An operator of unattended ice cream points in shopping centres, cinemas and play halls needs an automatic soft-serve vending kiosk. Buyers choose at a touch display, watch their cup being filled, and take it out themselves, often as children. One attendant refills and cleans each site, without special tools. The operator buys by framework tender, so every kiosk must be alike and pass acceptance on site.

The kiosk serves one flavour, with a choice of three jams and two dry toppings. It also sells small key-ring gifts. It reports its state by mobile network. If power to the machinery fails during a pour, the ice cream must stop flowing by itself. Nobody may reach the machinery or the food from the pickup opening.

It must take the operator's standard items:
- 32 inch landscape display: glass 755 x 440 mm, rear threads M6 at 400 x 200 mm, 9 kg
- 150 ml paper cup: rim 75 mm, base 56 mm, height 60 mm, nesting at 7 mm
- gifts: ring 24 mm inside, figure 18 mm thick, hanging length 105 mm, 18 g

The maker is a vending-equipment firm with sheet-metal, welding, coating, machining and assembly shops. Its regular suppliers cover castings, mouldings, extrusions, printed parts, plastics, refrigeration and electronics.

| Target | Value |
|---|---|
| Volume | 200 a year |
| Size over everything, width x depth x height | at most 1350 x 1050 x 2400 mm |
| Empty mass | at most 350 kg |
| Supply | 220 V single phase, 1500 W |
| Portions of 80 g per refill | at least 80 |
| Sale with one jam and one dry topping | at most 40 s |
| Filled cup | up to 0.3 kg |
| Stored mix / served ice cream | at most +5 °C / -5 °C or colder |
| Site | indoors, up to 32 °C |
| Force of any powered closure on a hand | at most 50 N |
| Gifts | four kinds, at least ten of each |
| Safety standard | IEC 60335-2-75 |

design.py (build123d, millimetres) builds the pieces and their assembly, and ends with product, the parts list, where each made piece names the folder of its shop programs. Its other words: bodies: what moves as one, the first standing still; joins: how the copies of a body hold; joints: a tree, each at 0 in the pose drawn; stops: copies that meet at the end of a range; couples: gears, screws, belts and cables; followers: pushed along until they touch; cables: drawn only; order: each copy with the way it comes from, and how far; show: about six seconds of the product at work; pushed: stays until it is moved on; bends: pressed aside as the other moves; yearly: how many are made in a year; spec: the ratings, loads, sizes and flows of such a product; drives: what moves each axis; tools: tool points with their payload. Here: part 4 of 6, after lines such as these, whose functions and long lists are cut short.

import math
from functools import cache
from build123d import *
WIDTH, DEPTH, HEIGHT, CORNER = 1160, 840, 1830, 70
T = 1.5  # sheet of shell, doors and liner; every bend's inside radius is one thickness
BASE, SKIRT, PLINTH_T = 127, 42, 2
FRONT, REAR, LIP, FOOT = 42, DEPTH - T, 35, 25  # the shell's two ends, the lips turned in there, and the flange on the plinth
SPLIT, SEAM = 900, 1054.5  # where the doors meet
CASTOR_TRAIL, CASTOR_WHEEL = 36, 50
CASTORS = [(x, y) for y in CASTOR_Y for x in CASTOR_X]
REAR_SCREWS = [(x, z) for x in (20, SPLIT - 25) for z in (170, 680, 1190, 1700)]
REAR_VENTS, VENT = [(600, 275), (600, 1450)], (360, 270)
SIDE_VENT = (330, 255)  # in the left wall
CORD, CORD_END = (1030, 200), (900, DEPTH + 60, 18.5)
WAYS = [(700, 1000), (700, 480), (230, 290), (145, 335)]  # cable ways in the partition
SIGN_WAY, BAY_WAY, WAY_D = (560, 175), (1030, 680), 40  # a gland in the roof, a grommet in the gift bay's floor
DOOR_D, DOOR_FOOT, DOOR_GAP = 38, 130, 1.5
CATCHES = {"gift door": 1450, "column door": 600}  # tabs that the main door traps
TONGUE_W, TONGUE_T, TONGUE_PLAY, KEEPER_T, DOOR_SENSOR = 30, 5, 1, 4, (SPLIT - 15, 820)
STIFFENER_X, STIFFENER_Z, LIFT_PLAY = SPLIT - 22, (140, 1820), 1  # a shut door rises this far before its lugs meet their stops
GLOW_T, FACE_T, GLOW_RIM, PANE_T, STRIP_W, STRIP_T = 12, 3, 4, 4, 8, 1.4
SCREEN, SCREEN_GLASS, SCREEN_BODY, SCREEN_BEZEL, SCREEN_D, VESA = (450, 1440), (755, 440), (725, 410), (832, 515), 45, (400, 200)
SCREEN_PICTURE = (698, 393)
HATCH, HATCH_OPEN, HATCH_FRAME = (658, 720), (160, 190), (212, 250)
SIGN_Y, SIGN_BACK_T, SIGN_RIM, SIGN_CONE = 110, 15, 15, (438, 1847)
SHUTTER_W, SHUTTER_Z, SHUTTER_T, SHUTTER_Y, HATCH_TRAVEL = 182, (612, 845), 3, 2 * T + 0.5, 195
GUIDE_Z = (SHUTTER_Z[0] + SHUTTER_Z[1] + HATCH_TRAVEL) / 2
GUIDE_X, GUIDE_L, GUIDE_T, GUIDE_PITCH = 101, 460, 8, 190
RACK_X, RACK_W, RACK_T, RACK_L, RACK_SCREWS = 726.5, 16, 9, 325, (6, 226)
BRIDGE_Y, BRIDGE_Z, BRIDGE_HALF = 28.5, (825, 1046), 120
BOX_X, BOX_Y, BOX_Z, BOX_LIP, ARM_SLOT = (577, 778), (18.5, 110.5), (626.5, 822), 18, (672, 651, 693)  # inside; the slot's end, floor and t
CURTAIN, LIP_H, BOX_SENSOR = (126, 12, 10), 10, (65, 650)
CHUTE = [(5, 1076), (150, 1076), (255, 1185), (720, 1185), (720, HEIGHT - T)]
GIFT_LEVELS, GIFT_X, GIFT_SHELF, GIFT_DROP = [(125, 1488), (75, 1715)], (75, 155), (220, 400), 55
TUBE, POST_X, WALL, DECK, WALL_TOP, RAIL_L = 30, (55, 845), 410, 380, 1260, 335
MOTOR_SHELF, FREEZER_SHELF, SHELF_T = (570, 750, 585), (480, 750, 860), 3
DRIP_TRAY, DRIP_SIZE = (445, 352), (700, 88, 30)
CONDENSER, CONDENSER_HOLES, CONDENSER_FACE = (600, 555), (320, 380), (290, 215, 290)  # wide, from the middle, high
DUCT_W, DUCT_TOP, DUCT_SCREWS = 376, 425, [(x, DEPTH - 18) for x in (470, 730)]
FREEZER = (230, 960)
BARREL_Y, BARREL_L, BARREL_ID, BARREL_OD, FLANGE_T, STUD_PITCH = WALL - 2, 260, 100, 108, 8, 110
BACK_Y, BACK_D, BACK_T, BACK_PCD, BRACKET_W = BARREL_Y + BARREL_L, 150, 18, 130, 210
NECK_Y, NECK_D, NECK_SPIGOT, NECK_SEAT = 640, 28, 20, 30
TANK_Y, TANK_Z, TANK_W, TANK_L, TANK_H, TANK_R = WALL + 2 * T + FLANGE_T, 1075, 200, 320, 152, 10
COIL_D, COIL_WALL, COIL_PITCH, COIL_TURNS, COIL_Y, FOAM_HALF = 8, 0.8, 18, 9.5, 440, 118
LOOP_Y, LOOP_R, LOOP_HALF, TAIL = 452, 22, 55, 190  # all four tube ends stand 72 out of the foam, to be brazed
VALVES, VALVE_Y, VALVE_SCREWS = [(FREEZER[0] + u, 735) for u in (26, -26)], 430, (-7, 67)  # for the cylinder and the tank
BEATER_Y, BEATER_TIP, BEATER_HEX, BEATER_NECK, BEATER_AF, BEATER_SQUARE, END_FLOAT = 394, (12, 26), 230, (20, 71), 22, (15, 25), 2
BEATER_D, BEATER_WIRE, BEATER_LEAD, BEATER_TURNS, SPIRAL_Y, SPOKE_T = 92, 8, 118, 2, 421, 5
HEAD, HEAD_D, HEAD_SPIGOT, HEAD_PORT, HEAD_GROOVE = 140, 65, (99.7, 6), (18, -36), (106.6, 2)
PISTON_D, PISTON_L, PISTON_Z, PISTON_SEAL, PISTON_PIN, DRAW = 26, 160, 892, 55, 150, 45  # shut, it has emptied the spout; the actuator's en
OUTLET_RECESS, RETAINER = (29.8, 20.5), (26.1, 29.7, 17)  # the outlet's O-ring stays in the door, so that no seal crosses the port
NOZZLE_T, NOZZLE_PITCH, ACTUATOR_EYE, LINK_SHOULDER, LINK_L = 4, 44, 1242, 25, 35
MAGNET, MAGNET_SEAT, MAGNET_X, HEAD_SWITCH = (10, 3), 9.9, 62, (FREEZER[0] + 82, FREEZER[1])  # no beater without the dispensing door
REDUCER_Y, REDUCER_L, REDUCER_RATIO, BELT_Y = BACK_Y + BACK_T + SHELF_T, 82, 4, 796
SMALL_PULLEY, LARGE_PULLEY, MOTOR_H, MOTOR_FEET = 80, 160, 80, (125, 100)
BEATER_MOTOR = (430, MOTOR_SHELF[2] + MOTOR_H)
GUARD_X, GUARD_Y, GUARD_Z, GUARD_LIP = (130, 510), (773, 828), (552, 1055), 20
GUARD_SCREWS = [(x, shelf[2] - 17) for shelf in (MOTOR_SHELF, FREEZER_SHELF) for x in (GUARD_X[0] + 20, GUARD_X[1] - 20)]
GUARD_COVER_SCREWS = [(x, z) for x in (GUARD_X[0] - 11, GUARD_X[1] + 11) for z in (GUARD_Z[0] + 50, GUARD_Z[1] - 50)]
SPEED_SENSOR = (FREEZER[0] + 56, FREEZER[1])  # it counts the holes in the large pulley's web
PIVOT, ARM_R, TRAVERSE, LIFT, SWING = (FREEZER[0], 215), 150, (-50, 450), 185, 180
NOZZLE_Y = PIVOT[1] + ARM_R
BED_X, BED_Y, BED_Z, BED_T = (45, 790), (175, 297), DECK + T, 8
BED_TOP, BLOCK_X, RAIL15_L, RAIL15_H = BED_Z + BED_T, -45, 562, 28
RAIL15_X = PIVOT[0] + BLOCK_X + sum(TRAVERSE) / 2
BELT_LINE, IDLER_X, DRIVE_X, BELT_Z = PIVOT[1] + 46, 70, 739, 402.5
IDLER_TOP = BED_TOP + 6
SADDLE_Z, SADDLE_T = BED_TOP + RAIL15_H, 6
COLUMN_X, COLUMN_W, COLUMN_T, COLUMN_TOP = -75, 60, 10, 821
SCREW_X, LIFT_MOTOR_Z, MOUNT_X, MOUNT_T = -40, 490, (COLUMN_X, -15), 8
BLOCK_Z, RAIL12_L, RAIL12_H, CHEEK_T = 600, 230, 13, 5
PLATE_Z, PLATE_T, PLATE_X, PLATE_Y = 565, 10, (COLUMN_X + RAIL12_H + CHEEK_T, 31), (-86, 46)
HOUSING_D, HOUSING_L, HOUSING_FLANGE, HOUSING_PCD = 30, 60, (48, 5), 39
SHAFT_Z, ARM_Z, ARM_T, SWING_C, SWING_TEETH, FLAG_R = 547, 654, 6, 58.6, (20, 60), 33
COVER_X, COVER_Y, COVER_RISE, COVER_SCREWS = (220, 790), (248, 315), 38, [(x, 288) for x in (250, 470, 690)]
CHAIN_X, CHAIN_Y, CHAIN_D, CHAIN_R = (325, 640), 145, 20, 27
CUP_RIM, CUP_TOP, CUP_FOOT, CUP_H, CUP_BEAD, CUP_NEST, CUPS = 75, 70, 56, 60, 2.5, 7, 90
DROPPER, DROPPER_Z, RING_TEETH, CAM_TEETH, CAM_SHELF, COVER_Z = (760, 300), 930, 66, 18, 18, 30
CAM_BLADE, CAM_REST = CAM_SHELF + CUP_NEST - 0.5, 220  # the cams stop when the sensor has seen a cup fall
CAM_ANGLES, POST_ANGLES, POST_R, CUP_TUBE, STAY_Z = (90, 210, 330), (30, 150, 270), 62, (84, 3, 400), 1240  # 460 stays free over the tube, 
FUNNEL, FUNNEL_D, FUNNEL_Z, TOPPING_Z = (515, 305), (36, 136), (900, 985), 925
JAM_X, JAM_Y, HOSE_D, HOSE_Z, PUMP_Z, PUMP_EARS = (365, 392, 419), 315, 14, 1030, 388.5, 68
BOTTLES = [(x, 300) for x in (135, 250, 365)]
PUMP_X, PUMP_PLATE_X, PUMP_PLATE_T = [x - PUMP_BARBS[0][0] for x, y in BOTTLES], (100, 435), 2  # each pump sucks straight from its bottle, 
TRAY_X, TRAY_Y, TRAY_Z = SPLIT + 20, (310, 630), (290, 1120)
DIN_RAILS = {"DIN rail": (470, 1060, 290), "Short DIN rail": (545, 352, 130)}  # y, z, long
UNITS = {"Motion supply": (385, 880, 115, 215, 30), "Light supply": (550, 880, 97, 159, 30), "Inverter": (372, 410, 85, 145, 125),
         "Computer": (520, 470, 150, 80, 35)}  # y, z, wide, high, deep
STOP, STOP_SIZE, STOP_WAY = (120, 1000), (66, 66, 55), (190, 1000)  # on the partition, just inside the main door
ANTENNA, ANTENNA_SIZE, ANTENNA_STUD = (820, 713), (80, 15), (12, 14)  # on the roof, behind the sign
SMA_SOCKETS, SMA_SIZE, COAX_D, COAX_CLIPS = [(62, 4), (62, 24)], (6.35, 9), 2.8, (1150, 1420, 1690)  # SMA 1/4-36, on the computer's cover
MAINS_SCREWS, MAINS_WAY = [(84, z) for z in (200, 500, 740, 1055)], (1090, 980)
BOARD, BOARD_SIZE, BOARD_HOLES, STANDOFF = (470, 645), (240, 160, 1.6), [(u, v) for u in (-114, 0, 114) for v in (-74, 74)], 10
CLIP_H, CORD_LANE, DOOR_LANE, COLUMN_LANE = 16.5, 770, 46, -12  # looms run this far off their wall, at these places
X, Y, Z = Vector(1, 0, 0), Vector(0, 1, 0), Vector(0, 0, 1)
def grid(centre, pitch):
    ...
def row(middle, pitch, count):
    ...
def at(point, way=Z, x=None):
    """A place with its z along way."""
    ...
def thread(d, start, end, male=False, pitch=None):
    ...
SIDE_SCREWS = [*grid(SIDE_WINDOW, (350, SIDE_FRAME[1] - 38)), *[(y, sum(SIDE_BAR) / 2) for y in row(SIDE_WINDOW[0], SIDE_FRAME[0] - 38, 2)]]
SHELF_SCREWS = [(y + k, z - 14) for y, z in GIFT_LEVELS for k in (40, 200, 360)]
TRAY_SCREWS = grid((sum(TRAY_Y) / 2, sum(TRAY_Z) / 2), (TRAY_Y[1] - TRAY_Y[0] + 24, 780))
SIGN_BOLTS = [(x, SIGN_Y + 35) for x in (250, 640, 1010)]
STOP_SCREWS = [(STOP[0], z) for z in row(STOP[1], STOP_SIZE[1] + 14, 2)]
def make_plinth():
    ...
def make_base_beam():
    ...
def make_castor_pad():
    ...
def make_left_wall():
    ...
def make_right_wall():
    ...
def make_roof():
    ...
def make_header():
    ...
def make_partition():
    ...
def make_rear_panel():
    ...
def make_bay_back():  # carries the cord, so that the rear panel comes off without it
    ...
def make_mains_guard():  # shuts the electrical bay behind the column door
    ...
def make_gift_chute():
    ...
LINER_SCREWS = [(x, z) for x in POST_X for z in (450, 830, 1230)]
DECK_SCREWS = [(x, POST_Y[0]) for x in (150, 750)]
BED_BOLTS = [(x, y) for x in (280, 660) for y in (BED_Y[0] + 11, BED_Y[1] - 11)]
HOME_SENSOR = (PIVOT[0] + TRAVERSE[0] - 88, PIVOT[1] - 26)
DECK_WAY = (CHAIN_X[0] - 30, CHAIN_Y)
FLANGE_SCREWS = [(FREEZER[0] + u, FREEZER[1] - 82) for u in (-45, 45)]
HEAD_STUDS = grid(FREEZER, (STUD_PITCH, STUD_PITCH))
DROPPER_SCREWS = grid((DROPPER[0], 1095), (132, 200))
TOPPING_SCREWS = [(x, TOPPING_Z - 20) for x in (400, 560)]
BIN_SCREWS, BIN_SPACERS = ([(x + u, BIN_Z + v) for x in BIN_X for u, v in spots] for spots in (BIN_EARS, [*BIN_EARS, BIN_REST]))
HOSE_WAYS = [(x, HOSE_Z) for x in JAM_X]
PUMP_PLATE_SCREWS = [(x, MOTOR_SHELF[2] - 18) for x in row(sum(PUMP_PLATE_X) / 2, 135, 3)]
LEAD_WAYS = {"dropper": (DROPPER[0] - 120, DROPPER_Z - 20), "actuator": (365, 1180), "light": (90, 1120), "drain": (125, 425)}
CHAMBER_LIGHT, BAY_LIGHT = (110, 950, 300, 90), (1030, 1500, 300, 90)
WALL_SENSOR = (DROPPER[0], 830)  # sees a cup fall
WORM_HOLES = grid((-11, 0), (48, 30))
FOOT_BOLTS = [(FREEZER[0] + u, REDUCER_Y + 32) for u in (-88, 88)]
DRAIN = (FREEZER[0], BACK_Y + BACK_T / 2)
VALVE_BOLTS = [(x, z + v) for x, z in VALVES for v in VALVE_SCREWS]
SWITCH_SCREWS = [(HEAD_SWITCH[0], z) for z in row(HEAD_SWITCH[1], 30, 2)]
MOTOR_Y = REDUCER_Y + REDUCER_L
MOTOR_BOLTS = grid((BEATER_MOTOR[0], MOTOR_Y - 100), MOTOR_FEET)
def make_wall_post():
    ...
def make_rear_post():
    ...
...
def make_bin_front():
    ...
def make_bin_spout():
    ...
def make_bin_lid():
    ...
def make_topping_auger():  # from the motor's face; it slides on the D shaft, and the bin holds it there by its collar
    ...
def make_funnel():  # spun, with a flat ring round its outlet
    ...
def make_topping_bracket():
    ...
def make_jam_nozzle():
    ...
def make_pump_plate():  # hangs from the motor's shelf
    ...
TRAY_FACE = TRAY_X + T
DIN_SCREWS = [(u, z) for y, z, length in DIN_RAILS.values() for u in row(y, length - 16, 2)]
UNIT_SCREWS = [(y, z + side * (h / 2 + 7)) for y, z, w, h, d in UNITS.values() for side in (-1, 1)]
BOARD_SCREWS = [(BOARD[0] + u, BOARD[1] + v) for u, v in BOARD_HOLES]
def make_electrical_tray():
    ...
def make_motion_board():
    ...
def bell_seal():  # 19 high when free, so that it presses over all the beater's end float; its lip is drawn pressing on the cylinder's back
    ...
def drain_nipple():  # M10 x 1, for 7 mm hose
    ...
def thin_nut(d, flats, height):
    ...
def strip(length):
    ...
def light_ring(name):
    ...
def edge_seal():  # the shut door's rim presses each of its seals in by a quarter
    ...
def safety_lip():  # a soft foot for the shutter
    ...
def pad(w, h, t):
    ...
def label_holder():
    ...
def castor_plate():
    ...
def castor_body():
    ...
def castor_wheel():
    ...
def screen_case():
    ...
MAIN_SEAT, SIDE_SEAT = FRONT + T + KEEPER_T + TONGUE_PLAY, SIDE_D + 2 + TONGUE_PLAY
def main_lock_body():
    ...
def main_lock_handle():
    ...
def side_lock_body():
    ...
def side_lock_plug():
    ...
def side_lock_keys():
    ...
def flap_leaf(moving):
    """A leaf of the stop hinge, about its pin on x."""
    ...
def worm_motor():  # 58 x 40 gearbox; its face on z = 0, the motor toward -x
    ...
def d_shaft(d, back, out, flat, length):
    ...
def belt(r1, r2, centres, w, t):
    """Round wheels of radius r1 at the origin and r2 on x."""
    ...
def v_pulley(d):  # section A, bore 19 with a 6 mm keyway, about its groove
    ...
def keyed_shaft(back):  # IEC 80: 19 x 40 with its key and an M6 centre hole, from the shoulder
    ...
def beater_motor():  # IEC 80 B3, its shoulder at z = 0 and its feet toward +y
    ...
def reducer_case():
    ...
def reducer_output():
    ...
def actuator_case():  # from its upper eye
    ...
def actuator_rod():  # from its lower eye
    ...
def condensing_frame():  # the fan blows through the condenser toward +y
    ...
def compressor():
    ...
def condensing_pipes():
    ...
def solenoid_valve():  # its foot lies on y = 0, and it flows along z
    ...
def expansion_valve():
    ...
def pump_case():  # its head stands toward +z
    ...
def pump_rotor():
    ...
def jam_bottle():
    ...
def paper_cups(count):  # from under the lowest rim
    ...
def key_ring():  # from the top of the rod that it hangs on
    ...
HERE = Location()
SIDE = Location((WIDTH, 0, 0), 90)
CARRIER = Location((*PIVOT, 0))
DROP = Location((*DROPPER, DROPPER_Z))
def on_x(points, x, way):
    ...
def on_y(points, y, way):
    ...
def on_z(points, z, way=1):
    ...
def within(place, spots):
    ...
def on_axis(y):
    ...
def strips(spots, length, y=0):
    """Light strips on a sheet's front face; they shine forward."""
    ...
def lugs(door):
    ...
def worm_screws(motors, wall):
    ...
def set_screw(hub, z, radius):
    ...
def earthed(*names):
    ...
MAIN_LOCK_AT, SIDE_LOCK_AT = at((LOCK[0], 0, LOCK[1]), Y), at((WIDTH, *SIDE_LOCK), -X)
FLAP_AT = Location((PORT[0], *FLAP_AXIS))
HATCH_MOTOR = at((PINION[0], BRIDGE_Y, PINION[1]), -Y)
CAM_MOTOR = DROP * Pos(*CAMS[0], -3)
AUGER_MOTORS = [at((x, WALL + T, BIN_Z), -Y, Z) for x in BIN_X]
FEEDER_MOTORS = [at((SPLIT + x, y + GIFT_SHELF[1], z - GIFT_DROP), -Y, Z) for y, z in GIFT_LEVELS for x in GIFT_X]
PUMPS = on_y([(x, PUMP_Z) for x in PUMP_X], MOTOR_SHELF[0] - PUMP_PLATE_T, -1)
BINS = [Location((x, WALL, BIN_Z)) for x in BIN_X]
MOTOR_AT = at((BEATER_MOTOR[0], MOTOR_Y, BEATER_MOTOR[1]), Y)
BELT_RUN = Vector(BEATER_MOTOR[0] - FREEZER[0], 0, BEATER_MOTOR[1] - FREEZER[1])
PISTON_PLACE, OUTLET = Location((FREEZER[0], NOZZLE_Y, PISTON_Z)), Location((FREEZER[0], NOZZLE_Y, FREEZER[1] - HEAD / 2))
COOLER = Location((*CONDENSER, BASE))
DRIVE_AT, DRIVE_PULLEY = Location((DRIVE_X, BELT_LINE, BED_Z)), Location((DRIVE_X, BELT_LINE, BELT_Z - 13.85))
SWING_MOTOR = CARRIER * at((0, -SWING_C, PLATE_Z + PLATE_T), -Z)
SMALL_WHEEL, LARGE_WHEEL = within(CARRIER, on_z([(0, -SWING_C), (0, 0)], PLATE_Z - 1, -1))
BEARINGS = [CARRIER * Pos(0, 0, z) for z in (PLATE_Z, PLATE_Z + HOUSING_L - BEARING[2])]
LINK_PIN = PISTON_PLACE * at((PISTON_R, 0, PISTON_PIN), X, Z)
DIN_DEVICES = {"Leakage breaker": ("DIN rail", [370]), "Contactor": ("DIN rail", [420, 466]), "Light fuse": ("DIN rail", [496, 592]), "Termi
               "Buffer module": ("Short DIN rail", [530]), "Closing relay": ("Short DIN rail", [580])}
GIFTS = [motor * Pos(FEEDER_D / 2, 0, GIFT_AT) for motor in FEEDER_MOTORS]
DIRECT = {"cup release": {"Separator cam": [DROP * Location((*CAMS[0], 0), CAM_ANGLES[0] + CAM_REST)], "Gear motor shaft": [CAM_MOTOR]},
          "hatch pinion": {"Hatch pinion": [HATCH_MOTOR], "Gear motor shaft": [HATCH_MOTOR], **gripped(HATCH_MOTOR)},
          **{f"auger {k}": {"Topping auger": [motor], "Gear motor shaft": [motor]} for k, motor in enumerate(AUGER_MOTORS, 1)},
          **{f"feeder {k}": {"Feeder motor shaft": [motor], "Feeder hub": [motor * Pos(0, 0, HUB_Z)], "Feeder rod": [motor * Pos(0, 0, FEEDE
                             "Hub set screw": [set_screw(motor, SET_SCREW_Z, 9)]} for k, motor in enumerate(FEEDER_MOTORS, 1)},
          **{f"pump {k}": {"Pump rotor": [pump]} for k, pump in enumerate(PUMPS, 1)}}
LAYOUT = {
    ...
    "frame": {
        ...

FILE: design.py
        "Liner screw": on_y(LINER_SCREWS, WALL, -1) + on_z(DECK_SCREWS, DECK + T),
        "Rear screw": on_y(REAR_SCREWS, DEPTH, 1),
        "Insect screen": on_y(REAR_VENTS, REAR, -1) + on_x([(SIDE_VENT[0], SIDE_VENT[1] + 40)], T, 1),
        "Cord gland": on_y([CORD], DEPTH, 1),
        "Gland nut": on_y([CORD], REAR, -1),
        "Mains plug": on_x([(CORD_END[1], CORD_END[2])], CORD_END[0] - 62, 1),
        "Grommet": on_x(WAYS, SPLIT - T, 1) + on_z([BAY_WAY], CHUTE[2][1]) + on_z([DECK_WAY], DECK),
        "Lead grommet": on_y(LEAD_WAYS.values(), WALL, 1) + on_x([STOP_WAY], SPLIT - T, 1) + on_y([MAINS_WAY], FRONT, 1), "Pipe grommet": on_y(HOSE_WAYS, WALL, 1),
        "Sign gland": on_z([SIGN_WAY], HEIGHT), "Sign gland nut": on_z([SIGN_WAY], HEIGHT - T, -1),
        "Drip tray": on_z([DRIP_TRAY], DECK + T),
        # Side window and sign
        "Side diffuser": [SIDE], "Side bezel": [SIDE], "Side pane": [SIDE], "LED ring side": [SIDE],
        "Pane screw": within(SIDE, on_y(SIDE_SCREWS, T + PANE_T, 1)),
        "LED strip 300": strips(SIGN_STRIPS, 300, SIGN_Y) + strips([BAY_LIGHT], 300, CHUTE[3][0] - T) + strips([CHAMBER_LIGHT], 300, WALL),
        "LED strip 100": strips(SIGN_STRIPS, 100, SIGN_Y),
        "Sign screw": on_y(SIGN_SCREWS, SIGN_Y + 2, 1),
        "Sign bolt": on_z(SIGN_BOLTS, HEIGHT + 2),
        "Sign nut": on_z(SIGN_BOLTS, HEIGHT - T, -1),
        # Freezer
        "Cylinder": [on_axis(BARREL_Y)], "Cylinder back": [on_axis(BACK_Y)], "Evaporator": [on_axis(COIL_Y)], "Drain nipple": on_z([DRAIN], FREEZER[1] - BACK_D / 2 + 1, -1),
        "Feed neck": on_z([(FREEZER[0], NECK_Y)], FREEZER[1] + BARREL_OD / 2),
        "Feed tube": on_z([(FREEZER[0], NECK_Y)], TANK_Z + T - NECK_SEAT),
        "Tank end": [Pos(0, y, 0) for y in (TANK_Y - T, TANK_Y + TANK_L)],
        "Tank loop": [Pos(FREEZER[0], LOOP_Y, LOOP_Z)], "Pressure regulator": [at(LOOP_ENDS[1], X, Z)], "Cylinder probe": on_x([COIL_PROBE], FREEZER[0] + BARREL_OD / 2 + 70, 1),
        "Solenoid valve": [Pos(x, WALL + T, z) for x, z in VALVES], "Expansion valve": [Pos(x, VALVE_Y, z + 40) for x, z in VALVES], "Valve screw": on_y(VALVE_BOLTS, WALL, -1),
        "Head switch": on_y([HEAD_SWITCH], WALL, -1), "Switch screw": on_y(SWITCH_SCREWS, WALL - 3, -1), "Head magnet": [on_axis(BARREL_Y) * Pos(MAGNET_X, 0, -MAGNET[1] - 0.5)],
        "Mix probe": on_z([PROBE], TANK_TOP + 12),
        "Probe nut": on_z([PROBE], TANK_TOP + T) + on_z([PROBE], TANK_TOP, -1),
        "Reducer": [on_axis(REDUCER_Y)],
        "Reducer bolt": within(on_axis(REDUCER_Y + 10), on_z(BACK_SCREWS, 0)),
        "Foot bolt": on_z(FOOT_BOLTS, FREEZER_SHELF[2] + SHELF_T), "Foot nut": on_z(FOOT_BOLTS, FREEZER_SHELF[2] - SHELF_T, -1),
        "Flange screw": on_y(FLANGE_SCREWS, WALL, -1),
        "Door stud": on_y(HEAD_STUDS, WALL + T + FLANGE_T - 100, -1), "Hand nut": on_y(HEAD_STUDS, BARREL_Y - HEAD_D, -1),
        "Dispensing door": [on_axis(BARREL_Y)], "Door O-ring": [on_axis(BARREL_Y - HEAD_GROOVE[1] + 1.25)],
        "Star nozzle": [OUTLET], "Seal retainer": [OUTLET], "Outlet O-ring": [OUTLET * Pos(0, 0, RETAINER[2] + 1.25)],
        "Nozzle screw": on_z([(x, NOZZLE_Y) for x in row(FREEZER[0], NOZZLE_PITCH, 2)], FREEZER[1] - HEAD / 2 - NOZZLE_T, -1),
        "Actuator": [Pos(FREEZER[0], NOZZLE_Y, ACTUATOR_EYE)], "Actuator post": on_y([(FREEZER[0], ACTUATOR_EYE)], WALL + T, -1), "Actuator screw": on_y([(FREEZER[0], ACTUATOR_EYE)], NOZZLE_Y - 6, -1),
        "Beater motor": [MOTOR_AT], "V-belt": [at((FREEZER[0], BELT_Y, FREEZER[1]), Y, BELT_RUN)],
        "Motor bolt": on_z(MOTOR_BOLTS, MOTOR_SHELF[2] - SHELF_T, -1), "Motor nut": on_z(MOTOR_BOLTS, MOTOR_SHELF[2] + 10),
        "Condenser": [COOLER], "Compressor": [COOLER], "Liquid line": [COOLER], "Air duct": [HERE], "Duct screw": on_z(DUCT_SCREWS, BASE - PLINTH_T, -1),
        "Condenser bolt": on_z(grid(CONDENSER, CONDENSER_HOLES), BASE + 4), "Condenser nut": on_z(grid(CONDENSER, CONDENSER_HOLES), BASE - PLINTH_T, -1),
        "Speed sensor": on_y([SPEED_SENSOR], BELT_Y - 6, 1), "Speed sensor nut": on_y([SPEED_SENSOR], GUARD_Y[0], -1) + on_y([SPEED_SENSOR], GUARD_Y[0] + T, 1),
        "Guard nut": on_y(GUARD_SCREWS, FREEZER_SHELF[1] - SHELF_T, -1), "Guard spacer": on_y(GUARD_SCREWS, FREEZER_SHELF[1], 1), "Guard screw": on_y(GUARD_SCREWS, GUARD_Y[0] + T, 1), "Guard cover screw": on_y(GUARD_COVER_SCREWS, GUARD_Y[1] + 1, 1),
        # Traverse
        "Bed bolt": on_z(BED_BOLTS, BED_TOP), "Bed nut": on_z(BED_BOLTS, DECK, -1),
        "Traverse rail": [Pos(RAIL15_X, PIVOT[1], BED_TOP)], "Traverse rail screw": on_z([(RAIL15_X + u, PIVOT[1]) for u in RAIL15_HOLES], BED_TOP + 9.7),
        "Buffer": on_z(BUFFERS, BED_TOP),
        "Traverse motor": [DRIVE_AT], "Traverse motor screw": on_z(grid((DRIVE_X, BELT_LINE), NEMA23), BED_Z - 5, -1),
        "Idler screw": on_z(IDLER_SCREWS, IDLER_TOP), "Idler axle": on_z([(IDLER_X, BELT_LINE)], IDLER_TOP), "Axle screw": on_z([(IDLER_X, BELT_LINE)], IDLER_TOP + 14.5),
        "Traverse belt": [Pos(IDLER_X, BELT_LINE, BELT_Z)],
        "Belt cover spacer": on_z(COVER_SCREWS, BED_TOP), "Belt cover screw": on_z(COVER_SCREWS, BED_TOP + COVER_RISE + 1),
        "Home sensor": on_z([HOME_SENSOR], SADDLE_Z - 1.5), "Home sensor nut": on_z([HOME_SENSOR], BED_TOP),
        "Photo sensor": on_y([WALL_SENSOR], WALL - 4, -1), "Photo sensor nut": on_y([WALL_SENSOR], WALL, -1) + on_y([WALL_SENSOR], WALL + T, 1),
        # Dispensers
        "Dropper bracket": [DROP], "Dropper base": [DROP], "Dropper cover": [DROP], "Cup tube": [DROP * Pos(0, 0, COVER_Z + 5)], "Cup stack": [DROP * Pos(0, 0, CAM_BLADE)],
        "Cover screw": within(DROP, on_z(POSTS, COVER_Z + 5)), "Cover nut": within(DROP, on_z(POSTS, -3, -1)), "Dropper screw": on_y(DROPPER_SCREWS, WALL - 3, -1),

        "Gear motor": [CAM_MOTOR, *AUGER_MOTORS], "Gear motor screw": worm_screws([CAM_MOTOR], 3), "Auger motor screw": worm_screws(AUGER_MOTORS, T),
        **{f"Bin {part}": BINS for part in ("trough", "back", "front", "spout", "lid")}, "Bin spacer": on_y(BIN_SPACERS, WALL + T, -1), "Bin screw": on_y(BIN_SCREWS, WALL + BIN_Y[1], -1),
        "Funnel": on_z([FUNNEL], FUNNEL_Z[0]), "Jam nozzle": on_z([(x, JAM_Y) for x in JAM_X], TOPPING_Z + 2), "Bracket screw": on_y(TOPPING_SCREWS, WALL - 2, -1),
        "Jam pump": PUMPS, "Pump screw": [pump * Pos(u, 0, 3) for pump in PUMPS for u in row(0, PUMP_EARS, 2)], "Jam bottle": on_z(BOTTLES, BASE),
        "Pump plate screw": on_y(PUMP_PLATE_SCREWS, MOTOR_SHELF[0] - PUMP_PLATE_T, -1), "Pump plate nut": on_y(PUMP_PLATE_SCREWS, MOTOR_SHELF[0] + SHELF_T, 1),
        "Gift shelf": [Pos(SPLIT, y, z) for y, z in GIFT_LEVELS], "Shelf screw": on_x(SHELF_SCREWS, SPLIT + 2, 1),
        "Feeder motor": FEEDER_MOTORS, "Feeder motor screw": worm_screws(FEEDER_MOTORS, 2),
        "Label holder": [at((SPLIT + x, y, z - 24), -Y) for y, z in GIFT_LEVELS for x in GIFT_X],
        # Electrics
        "Tray screw": on_x(TRAY_SCREWS, SPLIT + T, 1),
        **{name: on_x([size[:2]], TRAY_FACE, 1) for name, size in UNITS.items()}, "Unit screw": on_x(UNIT_SCREWS, TRAY_FACE + 1.5, 1) + on_x(DIN_SCREWS, TRAY_FACE + 1, 1),
        "Stop station": on_x([STOP], SPLIT - T, -1), "Stop button": on_x([STOP], SPLIT - T - STOP_SIZE[2], -1), "Stop station screw": on_x(STOP_SCREWS, SPLIT - T - 1.5, -1),
        **{name: on_x([size[:2]], TRAY_FACE, 1) for name, size in DIN_RAILS.items()},
        **{name: on_x([(y, DIN_RAILS[rail][1]) for y in spots], TRAY_FACE, 1) for name, (rail, spots) in DIN_DEVICES.items()},
        "Standoff": on_x(BOARD_SCREWS, TRAY_X, 1), "Motion board": on_x([BOARD], TRAY_X + STANDOFF, 1), "Board screw": on_x(BOARD_SCREWS, TRAY_X + STANDOFF + BOARD_SIZE[2], 1),
        **earthed("Partition", "Electrical tray", "Rear panel"), "Antenna": on_z([ANTENNA], HEIGHT), "Antenna nut": on_z([ANTENNA], HEIGHT - T, -1),
        "Cable clip": on_x([(CORD_LANE, z) for z in (350, 650, 950)], WIDTH - T, -1) + on_x([(ANTENNA[1], z) for z in COAX_CLIPS], SPLIT - T, -1),
        "Door sensor": on_y([DOOR_SENSOR], FRONT + T, -1), "Door sensor nut": on_y([DOOR_SENSOR], FRONT, -1),
    },
    **{f"castor {k}": {"Castor body": on_z([c], 0)} for k, c in enumerate(CASTORS, 1)},
    **{f"castor wheel {k}": {"Castor wheel": [at((x + CASTOR_TRAIL, y, CASTOR_WHEEL / 2), Y)]} for k, (x, y) in enumerate(CASTORS, 1)},
    "main door": {
        **{name: [HERE] for name in ("Main door", "Main door rim", "Screen diffuser", "Screen bezel", "Window diffuser", "Window bezel", "Window pane", "Hatch diffuser", "Hatch bezel", "Hatch bridge", "Hatch backplate",
                                     "Short light block", "Long light block", "Emblem", "Delivery box", "LED ring screen", "LED ring window", "LED ring hatch")},
        "Door stiffener": on_z([(STIFFENER_X, T + TUBE / 2)], STIFFENER_Z[0]),
        "Light curtain": on_y(CURTAINS, BOX_Y[0], -1), "Curtain screw": on_y(CURTAIN_SCREWS, BOX_Y[0] + T, 1),
        "Photo sensor": on_x([BOX_SENSOR], BOX_X[1] - 4, -1), "Photo sensor nut": on_x([BOX_SENSOR], BOX_X[1], -1) + on_x([BOX_SENSOR], BOX_X[1] + T, 1),
        "Hinge lug": lugs("main door"),
        "Screen rail": [Pos(x, 0, SCREEN[1]) for x in row(SCREEN[0], VESA[0], 2)],
        "Screen": [Pos(SCREEN[0], 0, SCREEN[1])], "Screen glass": on_y([SCREEN], 1 - GLOW_T - FACE_T, -1), "Screen screw": on_y(grid(SCREEN, VESA), SCREEN_D + 2, 1),
        "Trim screw": on_y(SCREEN_SCREWS, T, 1), "Pane screw": on_y(WINDOW_SCREWS, T + PANE_T, 1), "Block screw": on_y(WORD_SCREWS["ICE"] + WORD_SCREWS["CREAM"] + EMBLEM_SCREWS, T, 1),
        **{f"LED strip {length}": strips(DOOR_STRIPS, length) for length in (50, 100)},
        "Hatch guide": [at((HATCH[0] + side * GUIDE_X, 2 * T, GUIDE_Z), -Y, Z * side) for side in (-1, 1)], "Guide screw": on_y(GUIDE_SCREWS, 2 * T + GUIDE_T, 1),
        "Stud": on_y(GUIDE_STUDS + BOX_STUDS + BRIDGE_STUDS, T, 1), **earthed("Hatch backplate"), "Cable clip": on_y([(DOOR_LANE, z) for z in (450, 750, 1040)], T, 1),
        "Stud nut": on_y(GUIDE_STUDS, 2 * T + GUIDE_T, 1) + on_y(BOX_STUDS, 3 * T, 1) + on_y(BRIDGE_STUDS, 2 * T + 3, 1),
        "Gear motor": [HATCH_MOTOR], "Gear motor screw": worm_screws([HATCH_MOTOR], 3),
        "Hatch sensor": on_y(HATCH_SENSORS, SHUTTER_Y + SHUTTER_T + 1, -1), "Hatch sensor nut": on_y(HATCH_SENSORS, BRIDGE_Y, 1),
        "Main lock": [MAIN_LOCK_AT], "Lock nut": [MAIN_LOCK_AT * Pos(0, 0, T)],
    },
    "main lock": {"Lock handle": [MAIN_LOCK_AT], "Main tongue": [MAIN_LOCK_AT * Pos(0, 0, MAIN_SEAT)], "Tongue washer": [MAIN_LOCK_AT * Pos(0, 0, MAIN_SEAT + TONGUE_T)], "Tongue screw": [MAIN_LOCK_AT * Pos(0, 0, MAIN_SEAT + TONGUE_T + 1)]},
    "hatch": {"Shutter": [HERE], "Safety lip": [HERE], "Inner gate": [HERE], "Gate screw": on_y(GATE_SCREWS, SHUTTER_Y + SHUTTER_T + T, 1),
              "Rack": [Pos(RACK_X, SHUTTER_Y + SHUTTER_T, SHUTTER_Z[0])], "Rack screw": on_y([(RACK_X + 8, SHUTTER_Z[0] + v) for v in RACK_SCREWS], SHUTTER_Y + SHUTTER_T + RACK_T, 1)},
    "gift door": {
        **{name: [HERE] for name in ("Gift door", "Gift door rim", "Gift pane", "Port diffuser", "Port bezel", "LED ring port")},
        "Hinge lug": lugs("gift door"), "Door catch": [Pos(SPLIT, 0, CATCHES["gift door"])], "Flap hinge": [FLAP_AT], **earthed("Gift door"),
        "Trim screw": on_y(PORT_SCREWS, T, 1) + on_y(FLAP_SCREWS, 2 * T, 1),
    },
    "gift flap": {"Gift flap": [HERE], "Flap leaf": [FLAP_AT]},
    "column door": {"Column door": [HERE], "Hinge lug": lugs("column door"), "Door catch": [Pos(SPLIT, 0, CATCHES["column door"])], **earthed("Column door")},
    "side door": {"Side door": [HERE], "Side lock": [SIDE_LOCK_AT], "Lock nut": [SIDE_LOCK_AT * Pos(0, 0, T)], **earthed("Side door")},
    "side lock": {"Lock plug": [SIDE_LOCK_AT], "Keys": [SIDE_LOCK_AT], "Side tongue": [SIDE_LOCK_AT * Location((0, 0, SIDE_SEAT), 180)],
                  "Tongue washer": [SIDE_LOCK_AT * Pos(0, 0, SIDE_SEAT + TONGUE_T)], "Tongue screw": [SIDE_LOCK_AT * Pos(0, 0, SIDE_SEAT + TONGUE_T + 1)]},
    "traverse": {
        "Traverse carriage": [CARRIER * Pos(BLOCK_X, 0, BED_TOP)], "Saddle": [CARRIER], "Belt clamp": [CARRIER], "Column": [CARRIER], "Lift mount": [CARRIER],
        "Saddle screw": within(CARRIER, on_z(BLOCK15_HOLES, SADDLE_Z + SADDLE_T)), "Clamp screw": within(CARRIER, on_z(CLAMP_SCREWS, SADDLE_Z + SADDLE_T)),
        "Column screw": within(CARRIER, on_z(COLUMN_SCREWS, SADDLE_Z, -1)), "Mount screw": within(CARRIER, on_x(MOUNT_SCREWS, COLUMN_X - COLUMN_T, -1)),
        "Lift motor": [CARRIER * Pos(SCREW_X, 0, LIFT_MOTOR_Z)], "Lift motor screw": within(CARRIER, on_z(grid((SCREW_X, 0), NEMA17), LIFT_MOTOR_Z + MOUNT_T)),
        "Lift rail": [CARRIER * at((COLUMN_X, 0, RAIL12_Z), X, Z)], "Lift rail screw": within(CARRIER, on_x([(0, RAIL12_Z + v) for v in RAIL12_HOLES], COLUMN_X + 3.5, 1)),
        "Stop spacer": within(CARRIER, on_x(LIFT_STOPS, COLUMN_X, 1)), "Stop screw": within(CARRIER, on_x(LIFT_STOPS, COLUMN_X + 6, 1)),
        "Cable clip": within(CARRIER, on_x([(COLUMN_LANE, z) for z in (476, 605)], COLUMN_X - COLUMN_T, -1)),
        "Chain bracket": [CARRIER], "Chain screw": within(CARRIER, on_x(CHAIN_SCREWS, COLUMN_X - COLUMN_T - T, -1)),
        "Pipe grommet": within(CARRIER, on_x([(CHAIN_Y - PIVOT[1], CHAIN_HIGH)], COLUMN_X - COLUMN_T - T, 1)),
        "Lift sensor": within(CARRIER, on_x([LIFT_SENSOR], COLUMN_X + RAIL12_H - 1, 1)), "Lift sensor nut": within(CARRIER, on_x([LIFT_SENSOR], COLUMN_X - COLUMN_T, -1)),
    },
    "traverse drive": {"Traverse motor shaft": [DRIVE_AT], "Traverse pulley": [DRIVE_PULLEY], "Pulley set screw": [set_screw(DRIVE_PULLEY, 3.75, 7.5)]},
    "idler": {"Idler": [Pos(IDLER_X, BELT_LINE, BELT_Z - 6.35)]},
    "lift": {
        "Lift carriage": [CARRIER * at((COLUMN_X, 0, BLOCK_Z), X, Z)], "Lift cheek": [CARRIER], "Lift plate": [CARRIER], "Drip hood": [CARRIER], "Pivot housing": [CARRIER * Pos(0, 0, PLATE_Z)],
        "Carriage screw": within(CARRIER, on_x(BLOCK12_HOLES, PLATE_X[0], 1)), "Cheek screw": within(CARRIER, on_x(CHEEK_SCREWS, PLATE_X[0] - CHEEK_T, -1)),
        "Lead nut": [CARRIER * Pos(SCREW_X, 0, PLATE_Z)], "Lead nut screw": within(CARRIER, on_z(NUT_SCREWS, PLATE_Z - 3.5, -1)),
        "Housing screw": within(CARRIER, on_z(HOUSING_SCREWS, PLATE_Z + PLATE_T + HOUSING_FLANGE[1])), "Hood screw": within(CARRIER, on_z(HOOD_SCREWS, PLATE_Z + PLATE_T + 3)),
        "Bearing outer ring": BEARINGS, "Swing motor": [SWING_MOTOR * Rot(0, 0, -90)], "Swing motor screw": within(CARRIER, on_z(grid((0, -SWING_C), NEMA17), PLATE_Z, -1)),
        "Swing belt": [CARRIER * at((0, 0, PLATE_Z - 12.5), Z, -Y)],
        "Swing sensor": within(CARRIER, on_z([(0, FLAG_R)], SHAFT_Z + 1.5, -1)), "Swing sensor nut": within(CARRIER, on_z([(0, FLAG_R)], PLATE_Z + PLATE_T)),
    },
    "lift screw": {"Lead screw": [CARRIER * Pos(SCREW_X, 0, LIFT_MOTOR_Z)]},
    "swing": {
        "Pivot shaft": [CARRIER * Pos(0, 0, SHAFT_Z)], "Bearing inner ring": BEARINGS, "Bearing spacer": [BEARINGS[0] * Pos(0, 0, BEARING[2])], "Shim": [CARRIER * Pos(0, 0, PLATE_Z - 1)], "Large swing pulley": [LARGE_WHEEL], "Hub set screw": [set_screw(LARGE_WHEEL, 3.5, 11.5)],
        "Swing flag": [CARRIER], "Flag screw": [CARRIER * at((0, 0, SHAFT_Z - 2), -Z)], "Cup arm": [CARRIER],
        "Arm washer": [CARRIER * Pos(0, 0, ARM_Z + ARM_T)], "Arm screw": [CARRIER * Pos(0, 0, ARM_Z + ARM_T + 1.2)],
    },
    "cup": {"Cup": [CARRIER * Pos(0, ARM_R, ARM_Z + ARM_T)]},
    **{f"gift {k}": {"Key ring": [Pos(place.position)]} for k, place in enumerate(GIFTS, 1)},
    "swing drive": {"Swing motor shaft": [SWING_MOTOR], "Small swing pulley": [SMALL_WHEEL], "Pulley set screw": [set_screw(SMALL_WHEEL, 3.5, 6)]},
    "draw": {"Piston": [PISTON_PLACE], "Piston O-ring": [PISTON_PLACE * Pos(0, 0, PISTON_SEAL)], "Actuator rod": [PISTON_PLACE * Pos(0, 0, PISTON_PIN)],
             "Link pin": [LINK_PIN], "Link nut": [LINK_PIN * at((0, 0, -2 * PISTON_R), -Z)]},
    "beater": {"Beater shaft": [on_axis(BEATER_Y)], "Beater spiral": [on_axis(SPIRAL_Y)], "Reducer output": [on_axis(REDUCER_Y)],
               "Beater spoke": [on_axis(SPIRAL_Y + BEATER_LEAD * angle / 360) * Rot(0, 0, angle) for angle in SPOKE_ANGLES],
               "Scraper blade": [on_axis(SPIRAL_Y + BEATER_LEAD * (angle + 60) / 360) * Rot(0, 0, angle - 120) * BLADE_AT for angle in SPOKE_ANGLES[::2]],
               "Shaft seal": [on_axis(BEATER_Y + BEATER_TIP[1] + BEATER_HEX)]},
    "reducer input": {"Reducer input": [on_axis(MOTOR_Y)], "Large V-pulley": [on_axis(BELT_Y)], "End washer": [on_axis(BELT_Y + 15)], "End screw": [on_axis(BELT_Y + 18)]},
    "beater rotor": {"Beater motor shaft": [MOTOR_AT], "Small V-pulley": on_y([BEATER_MOTOR], BELT_Y, 1), "End washer": on_y([BEATER_MOTOR], BELT_Y + 15, 1), "End screw": on_y([BEATER_MOTOR], BELT_Y + 18, 1)},
    "condenser fan": {"Condenser fan": [COOLER * at((0, 124, 155), Y)]},
    **DIRECT,
    "ring gear": {"Ring gear": [DROP]},
    **{f"cam {k + 1}": {"Separator cam": [DROP * Location((*CAMS[k], 0), CAM_ANGLES[k] + CAM_REST)]} for k in (1, 2)},
}


def places(name):
    return [place for parts in LAYOUT.values() for place in parts.get(name, [])]


def copies(name, *bodies):
    """The names of a piece's copies, on those bodies or on all."""
    owners = [body for body, parts in LAYOUT.items() for place in parts.get(name, [])]
    return [f"{name}-{k}" for k, body in enumerate(owners, 1) if body in bodies or not bodies]


def one(name, *bodies):
    return copies(name, *bodies)[0]


# ---------------------------------------------------------------- Materials and bought units

PINK, BLUE, NAVY, ROSE, MAGENTA = "#e59aae paint", "#1278bc paint", "#14588f plastic", "#d98c9e plastic", "#f02ee6 plastic"
PINK_SHEET, BLUE_SHEET, PINK_STEEL = ("steel DC01", PINK), ("steel DC01", BLUE), ("mild steel S235", PINK)
STAINLESS, ALUMINIUM, ALUMINIUM_SHEET = ("stainless steel 304", "stainless steel"), ("aluminium 6061-T6", "aluminium"), ("aluminium 5052-H32", "aluminium")
GALVANISED = ("galvanised steel DX51D", "zinc steel")
OPAL, ACETAL, NYLON = ("acrylic", "white plastic"), ("acetal (POM)", "white plastic"), ("PA12", "white plastic")
CASTOR = "levelling swivel castor, wheel 50, plate 73, 250 kg"
MONITOR = "32 inch open-frame touch screen, 12 V 45 W"
HANDLE_LOCK, CAM_LOCK = "quarter-turn T-handle lock with a tubular key", "quarter-turn cam lock 19 mm with two keys"
STOP_HINGE, STOP_STATION = "stainless stop hinge, 140 long, opens 85 degrees", "emergency stop station, two contacts, 10 A"
PUMP, ACTUATOR = "peristaltic pump with gear motor, 24 V 0.4 A, 100 rpm, 60 ml/min, 2 bar, barbs for 10 mm hose", "electric linear actuator 24 V 1.2 A, 400 N, 15 mm/s, stroke 45, with end switches"
GEAR_MOTOR, SLOW_GEAR_MOTOR = "right-angle DC gear motor 5840, 24 V 0.5 A, 60 rpm, 1 N m, self-locking", "right-angle DC gear motor 5840, 24 V 0.5 A, 30 rpm, 1.8 N m, self-locking, with park switch"
INDUCTION_MOTOR, REDUCER = "three-phase induction motor on feet, frame 80, 230 V, 750 W, 1400 rpm", "planetary reducer 4:1 for soft-serve beaters, 60 N m, square socket 15"
CONDENSING_UNIT = "propane compressor set with condenser, guarded fan and drier, 230 V 550 W"
RAIL15, RAIL12 = "profile rail and carriage 15, standard, 562 long, 11.4 kN", "profile rail and carriage miniature 12, long, 230 long, 3.72 kN"
STEPPER23, STEPPER17 = "hybrid stepping motor 57HS56, 1.2 N m, 1.5 A, shaft 8", "hybrid stepping motor 42HS40, 0.42 N m, 1.2 A, shaft 5"
SCREW_STEPPER, IDLER = "hybrid stepping motor 42HS48, 1.3 A, with lead screw Tr8 x 2 and nut", "toothed idler HTD 3M, 20 teeth, on ball bearings"
WORM_THREADS = [thread(4, (*p, 0), (*p, -6)) for p in WORM_HOLES]
NEMA17_THREADS = [thread(3, (*p, 0), (*p, -4.5)) for p in grid((0, 0), NEMA17)]
END_THREAD = [thread(6, (0, 0, 39.5), (0, 0, 23))]


def made(folder, material, finish, **more):
    return {"folder": folder, "material": material, "finish": finish, **more}


def unit(name, material, finish, grams, **more):
    return {"bought": name, "material": material, "finish": finish, "grams": grams, **more}


def led_strip(length):
    return unit(f"self-adhesive LED strip 12 V, {length / 100:g} W, {length} long", "FR4", "white plastic", length / 40)


def led_ring(name):
    length = round(RINGS[name].outer_wire().length, -1)
    return unit(f"self-adhesive bendable LED strip 12 V, {0.0048 * length:.1f} W, 6 wide, {length:.0f} long", "FR4", "white plastic", length / 50)


def foam_strip(size, grams):
    return unit(f"self-adhesive EPDM sponge strip {size}", "foam", "black rubber", grams)


def pulley(size, grams, bore, hub, z):
    return unit(f"timing pulley {size}", "aluminium 6061", "aluminium", grams, threads=[thread(4, (bore / 2, 0, z), (hub / 2, 0, z))])


PROXIMITY = unit("inductive proximity switch M8, 2 mm on all metals, NPN, 24 V", "stainless steel 304", "stainless steel", 12, threads=[thread(8, (0, 0, 0), (0, 0, -40), True, 1)])

if __name__ == "__main__":
    assembly = Compound(children=[
        *[place * make_plinth() for place in places("Plinth")],  # Plinth
        *[place * make_base_beam() for place in places("Base beam")],  # Base beam
        *[place * make_castor_pad() for place in places("Castor pad")],  # Castor pad
        *[place * make_left_wall() for place in places("Left wall")],  # Left wall
        *[place * make_right_wall() for place in places("Right wall")],  # Right wall
        *[place * make_roof() for place in places("Roof")],  # Roof
        *[place * make_header() for place in places("Header")],  # Header
        *[place * make_partition() for place in places("Partition")],  # Partition
        *[place * make_rear_panel() for place in places("Rear panel")],  # Rear panel
        *[place * make_bay_back() for place in places("Bay back")],  # Bay back
        *[place * make_mains_guard() for place in places("Mains guard")],  # Mains guard
        *[place * make_gift_chute() for place in places("Gift chute")],  # Gift chute
        *[place * make_wall_post() for place in places("Wall post")],  # Wall post
        *[place * make_rear_post() for place in places("Rear post")],  # Rear post
        *[place * make_deck_leg() for place in places("Deck leg")],  # Deck leg
        *[place * make_side_rail() for place in places("Side rail")],  # Side rail
        *[place * make_bearer() for place in places("Bearer")],  # Bearer
        *[place * make_motor_shelf() for place in places("Motor shelf")],  # Motor shelf
        *[place * make_freezer_shelf() for place in places("Freezer shelf")],  # Freezer shelf
        *[place * make_liner() for place in places("Liner")],  # Liner
        *[place * make_drip_tray() for place in places("Drip tray")],  # Drip tray
        *[place * make_air_duct() for place in places("Air duct")],  # Air duct
        *[place * make_main_door() for place in places("Main door")],  # Main door
        *[place * make_main_door_rim() for place in places("Main door rim")],  # Main door rim
        *[place * make_door_stiffener() for place in places("Door stiffener")],  # Door stiffener
        *[place * make_gift_door() for place in places("Gift door")],  # Gift door
        *[place * make_gift_door_rim() for place in places("Gift door rim")],  # Gift door rim
        *[place * make_column_door() for place in places("Column door")],  # Column door
        *[place * make_side_door() for place in places("Side door")],  # Side door
        *[place * make_hinge_stile() for place in places("Hinge stile")],  # Hinge stile
        *[place * make_side_jamb() for place in places("Side jamb")],  # Side jamb
        *[place * make_hinge_bracket() for place in places("Hinge bracket")],  # Hinge bracket
        *[place * make_hinge_pin() for place in places("Hinge pin")],  # Hinge pin
        *[place * make_hinge_lug() for place in places("Hinge lug")],  # Hinge lug
        *[place * make_lift_stop() for place in places("Lift stop")],  # Lift stop
        *[place * make_door_catch() for place in places("Door catch")],  # Door catch
        *[place * make_pivot_plate() for place in places("Pivot plate")],  # Pivot plate
        *[place * make_side_keeper() for place in places("Side keeper")],  # Side keeper
        *[place * make_main_keeper() for place in places("Main keeper")],  # Main keeper
        *[place * make_main_tongue() for place in places("Main tongue")],  # Main tongue
        *[place * make_side_tongue() for place in places("Side tongue")],  # Side tongue
        *[place * make_screen_rail() for place in places("Screen rail")],  # Screen rail
        *[place * make_screen_diffuser() for place in places("Screen diffuser")],  # Screen diffuser
        *[place * make_screen_bezel() for place in places("Screen bezel")],  # Screen bezel
        *[place * make_window_diffuser() for place in places("Window diffuser")],  # Window diffuser
        *[place * make_window_bezel() for place in places("Window bezel")],  # Window bezel
        *[place * make_window_pane() for place in places("Window pane")],  # Window pane
        *[place * make_hatch_diffuser() for place in places("Hatch diffuser")],  # Hatch diffuser
        *[place * make_hatch_bezel() for place in places("Hatch bezel")],  # Hatch bezel
        *[place * make_port_diffuser() for place in places("Port diffuser")],  # Port diffuser
        *[place * make_port_bezel() for place in places("Port bezel")],  # Port bezel
        *[place * make_gift_pane() for place in places("Gift pane")],  # Gift pane
        *[place * make_side_diffuser() for place in places("Side diffuser")],  # Side diffuser
        *[place * make_side_bezel() for place in places("Side bezel")],  # Side bezel
        *[place * make_side_pane() for place in places("Side pane")],  # Side pane
        *[place * make_short_light_block() for place in places("Short light block")],  # Short light block
        *[place * make_long_light_block() for place in places("Long light block")],  # Long light block
        *[place * make_emblem() for place in places("Emblem")],  # Emblem
        *[place * make_sign_stand() for place in places("Sign stand")],  # Sign stand
        *[place * make_sign_back() for place in places("Sign back")],  # Sign back
        *[place * make_sign_left_light() for place in places("Sign left light")],  # Sign left light
        *[place * make_sign_cone_light() for place in places("Sign cone light")],  # Sign cone light
        *[place * make_sign_right_light() for place in places("Sign right light")],  # Sign right light
        *[place * make_hatch_backplate() for place in places("Hatch backplate")],  # Hatch backplate
        *[place * make_shutter() for place in places("Shutter")],  # Shutter
        *[place * make_delivery_box() for place in places("Delivery box")],  # Delivery box
        *[place * make_inner_gate() for place in places("Inner gate")],  # Inner gate
        *[place * make_hatch_guide() for place in places("Hatch guide")],  # Hatch guide
        *[place * make_rack() for place in places("Rack")],  # Rack
        *[place * make_hatch_pinion() for place in places("Hatch pinion")],  # Hatch pinion
        *[place * make_hatch_bridge() for place in places("Hatch bridge")],  # Hatch bridge
        *[place * make_gift_flap() for place in places("Gift flap")],  # Gift flap
        *[place * make_gift_shelf() for place in places("Gift shelf")],  # Gift shelf
        *[place * make_feeder_hub() for place in places("Feeder hub")],  # Feeder hub
        *[place * make_feeder_rod() for place in places("Feeder rod")],  # Feeder rod
        *[place * make_feeder_spiral() for place in places("Feeder spiral")],  # Feeder spiral
        *[place * make_cylinder() for place in places("Cylinder")],  # Cylinder
        *[place * make_front_flange() for place in places("Front flange")],  # Front flange
        *[place * make_cylinder_back() for place in places("Cylinder back")],  # Cylinder back
        *[place * make_feed_neck() for place in places("Feed neck")],  # Feed neck
        *[place * make_feed_tube() for place in places("Feed tube")],  # Feed tube
        *[place * make_tank_trough() for place in places("Tank trough")],  # Tank trough
        *[place * make_tank_end() for place in places("Tank end")],  # Tank end
        *[place * make_tank_lid() for place in places("Tank lid")],  # Tank lid
        *[place * make_freezer_bracket() for place in places("Freezer bracket")],  # Freezer bracket
        *[place * make_belt_guard() for place in places("Belt guard")],  # Belt guard
        *[place * make_guard_cover() for place in places("Guard cover")],  # Guard cover
        *[place * make_evaporator() for place in places("Evaporator")],  # Evaporator
        *[place * make_tank_loop() for place in places("Tank loop")],  # Tank loop
        *[place * make_foam_jacket() for place in places("Foam jacket")],  # Foam jacket
        *[place * make_beater_shaft() for place in places("Beater shaft")],  # Beater shaft
        *[place * make_beater_spiral() for place in places("Beater spiral")],  # Beater spiral
        *[place * make_beater_spoke() for place in places("Beater spoke")],  # Beater spoke
        *[place * make_scraper_blade() for place in places("Scraper blade")],  # Scraper blade
        *[place * make_dispensing_door() for place in places("Dispensing door")],  # Dispensing door
        *[place * make_piston() for place in places("Piston")],  # Piston
        *[place * make_seal_retainer() for place in places("Seal retainer")],  # Seal retainer
        *[place * make_star_nozzle() for place in places("Star nozzle")],  # Star nozzle
        *[place * make_actuator_post() for place in places("Actuator post")],  # Actuator post
        *[place * make_traverse_bed() for place in places("Traverse bed")],  # Traverse bed
        *[place * make_belt_cover() for place in places("Belt cover")],  # Belt cover
        *[place * make_chain_trough() for place in places("Chain trough")],  # Chain trough
        *[place * make_chain_bracket() for place in places("Chain bracket")],  # Chain bracket
        *[place * make_idler_plate() for place in places("Idler plate")],  # Idler plate
        *[place * make_saddle() for place in places("Saddle")],  # Saddle
        *[place * make_belt_clamp() for place in places("Belt clamp")],  # Belt clamp
        *[place * make_column() for place in places("Column")],  # Column
        *[place * make_lift_mount() for place in places("Lift mount")],  # Lift mount
        *[place * make_lift_cheek() for place in places("Lift cheek")],  # Lift cheek
        *[place * make_lift_plate() for place in places("Lift plate")],  # Lift plate
        *[place * make_pivot_housing() for place in places("Pivot housing")],  # Pivot housing
        *[place * make_pivot_shaft() for place in places("Pivot shaft")],  # Pivot shaft
        *[place * make_bearing_spacer() for place in places("Bearing spacer")],  # Bearing spacer

        *[place * make_swing_flag() for place in places("Swing flag")],  # Swing flag
        *[place * make_cup_arm() for place in places("Cup arm")],  # Cup arm
        *[place * make_drip_hood() for place in places("Drip hood")],  # Drip hood
        *[place * make_dropper_bracket() for place in places("Dropper bracket")],  # Dropper bracket
        *[place * make_dropper_base() for place in places("Dropper base")],  # Dropper base
        *[place * make_ring_gear() for place in places("Ring gear")],  # Ring gear
        *[place * make_separator_cam() for place in places("Separator cam")],  # Separator cam
        *[place * make_dropper_cover() for place in places("Dropper cover")],  # Dropper cover
        *[place * make_cup_tube() for place in places("Cup tube")],  # Cup tube
        *[place * make_bin_trough() for place in places("Bin trough")],  # Bin trough
        *[place * make_bin_back() for place in places("Bin back")],  # Bin back
        *[place * make_bin_front() for place in places("Bin front")],  # Bin front
        *[place * make_bin_spout() for place in places("Bin spout")],  # Bin spout
        *[place * make_bin_lid() for place in places("Bin lid")],  # Bin lid
        *[place * make_topping_auger() for place in places("Topping auger")],  # Topping auger
        *[place * make_funnel() for place in places("Funnel")],  # Funnel
        *[place * make_topping_bracket() for place in places("Topping bracket")],  # Topping bracket
        *[place * make_jam_nozzle() for place in places("Jam nozzle")],  # Jam nozzle
        *[place * make_pump_plate() for place in places("Pump plate")],  # Pump plate
        *[place * make_electrical_tray() for place in places("Electrical tray")],  # Electrical tray
        *[place * make_motion_board() for place in places("Motion board")],  # Motion board
        *[place * castor_plate() for place in places("Castor plate")],  # Castor plate
        *[place * castor_body() for place in places("Castor body")],  # Castor body
        *[place * castor_wheel() for place in places("Castor wheel")],  # Castor wheel
        *[place * screen_case() for place in places("Screen")],  # Screen
        *[place * pad(*SCREEN_PICTURE, 1) for place in places("Screen glass")],  # Screen glass
        *[place * main_lock_body() for place in places("Main lock")],  # Main lock
        *[place * main_lock_handle() for place in places("Lock handle")],  # Lock handle
        *[place * side_lock_body() for place in places("Side lock")],  # Side lock
        *[place * side_lock_plug() for place in places("Lock plug")],  # Lock plug
        *[place * side_lock_keys() for place in places("Keys")],  # Keys
        *[place * thin_nut(19, 22, 4) for place in places("Lock nut")],  # Lock nut
        *[place * flap_leaf(False) for place in places("Flap hinge")],  # Flap hinge
        *[place * flap_leaf(True) for place in places("Flap leaf")],  # Flap leaf
        *[place * strip(50) for place in places("LED strip 50")],  # LED strip 50
        *[place * strip(100) for place in places("LED strip 100")],  # LED strip 100
        *[place * strip(300) for place in places("LED strip 300")],  # LED strip 300
        *[place * light_ring("Screen") for place in places("LED ring screen")],  # LED ring screen
        *[place * light_ring("Window") for place in places("LED ring window")],  # LED ring window
        *[place * light_ring("Hatch") for place in places("LED ring hatch")],  # LED ring hatch
        *[place * light_ring("Port") for place in places("LED ring port")],  # LED ring port
        *[place * light_ring("Side") for place in places("LED ring side")],  # LED ring side
        *[place * label_holder() for place in places("Label holder")],  # Label holder
        *[place * pad(*VENT, 0.6) for place in places("Insect screen")],  # Insect screen
        *[place * edge_seal() for place in places("Edge seal")],  # Edge seal
        *[place * pad(8, HEIGHT - DOOR_FOOT - 8, 14) for place in places("Latch seal")],  # Latch seal
        *[place * pad(SPLIT - LIP - 6, 8, 4) for place in places("Sill seal")],  # Sill seal
        *[place * safety_lip() for place in places("Safety lip")],  # Safety lip
        *[place * key_ring() for place in places("Key ring")],  # Key ring
        *[place * paper_cups(1) for place in places("Cup")],  # Cup
        *[place * paper_cups(CUPS) for place in places("Cup stack")],  # Cup stack
        *[place * jam_bottle() for place in places("Jam bottle")],  # Jam bottle
        *[place * pump_case() for place in places("Jam pump")],  # Jam pump
        *[place * pump_rotor() for place in places("Pump rotor")],  # Pump rotor
        *[place * worm_motor() for place in places("Gear motor")],  # Gear motor
        *[place * d_shaft(8, 30, 15, 3, 12) for place in places("Gear motor shaft")],  # Gear motor shaft
        *[place * worm_motor() for place in places("Feeder motor")],  # Feeder motor
        *[place * d_shaft(8, 30, 15, 3, 12) for place in places("Feeder motor shaft")],  # Feeder motor shaft
        *[place * actuator_case() for place in places("Actuator")],  # Actuator
        *[place * actuator_rod() for place in places("Actuator rod")],  # Actuator rod
        *[place * beater_motor() for place in places("Beater motor")],  # Beater motor
        *[place * keyed_shaft(199) for place in places("Beater motor shaft")],  # Beater motor shaft
        *[place * reducer_case() for place in places("Reducer")],  # Reducer
        *[place * keyed_shaft(37) for place in places("Reducer input")],  # Reducer input
        *[place * reducer_output() for place in places("Reducer output")],  # Reducer output
        *[place * v_pulley(SMALL_PULLEY) for place in places("Small V-pulley")],  # Small V-pulley
        *[place * v_pulley(LARGE_PULLEY) for place in places("Large V-pulley")],  # Large V-pulley
        *[place * belt(LARGE_PULLEY / 2 - 4.7, SMALL_PULLEY / 2 - 4.7, BELT_RUN.length, 9.2, 8) for place in places("V-belt")],  # V-belt
        *[place * bell_seal() for place in places("Shaft seal")],  # Shaft seal
        *[place * drain_nipple() for place in places("Drain nipple")],  # Drain nipple
        *[place * condensing_frame() for place in places("Condenser")],  # Condenser
        *[place * compressor() for place in places("Compressor")],  # Compressor
        *[place * condensing_pipes() for place in places("Liquid line")],  # Liquid line
        *[place * solenoid_valve() for place in places("Solenoid valve")],  # Solenoid valve
        *[place * expansion_valve() for place in places("Expansion valve")],  # Expansion valve
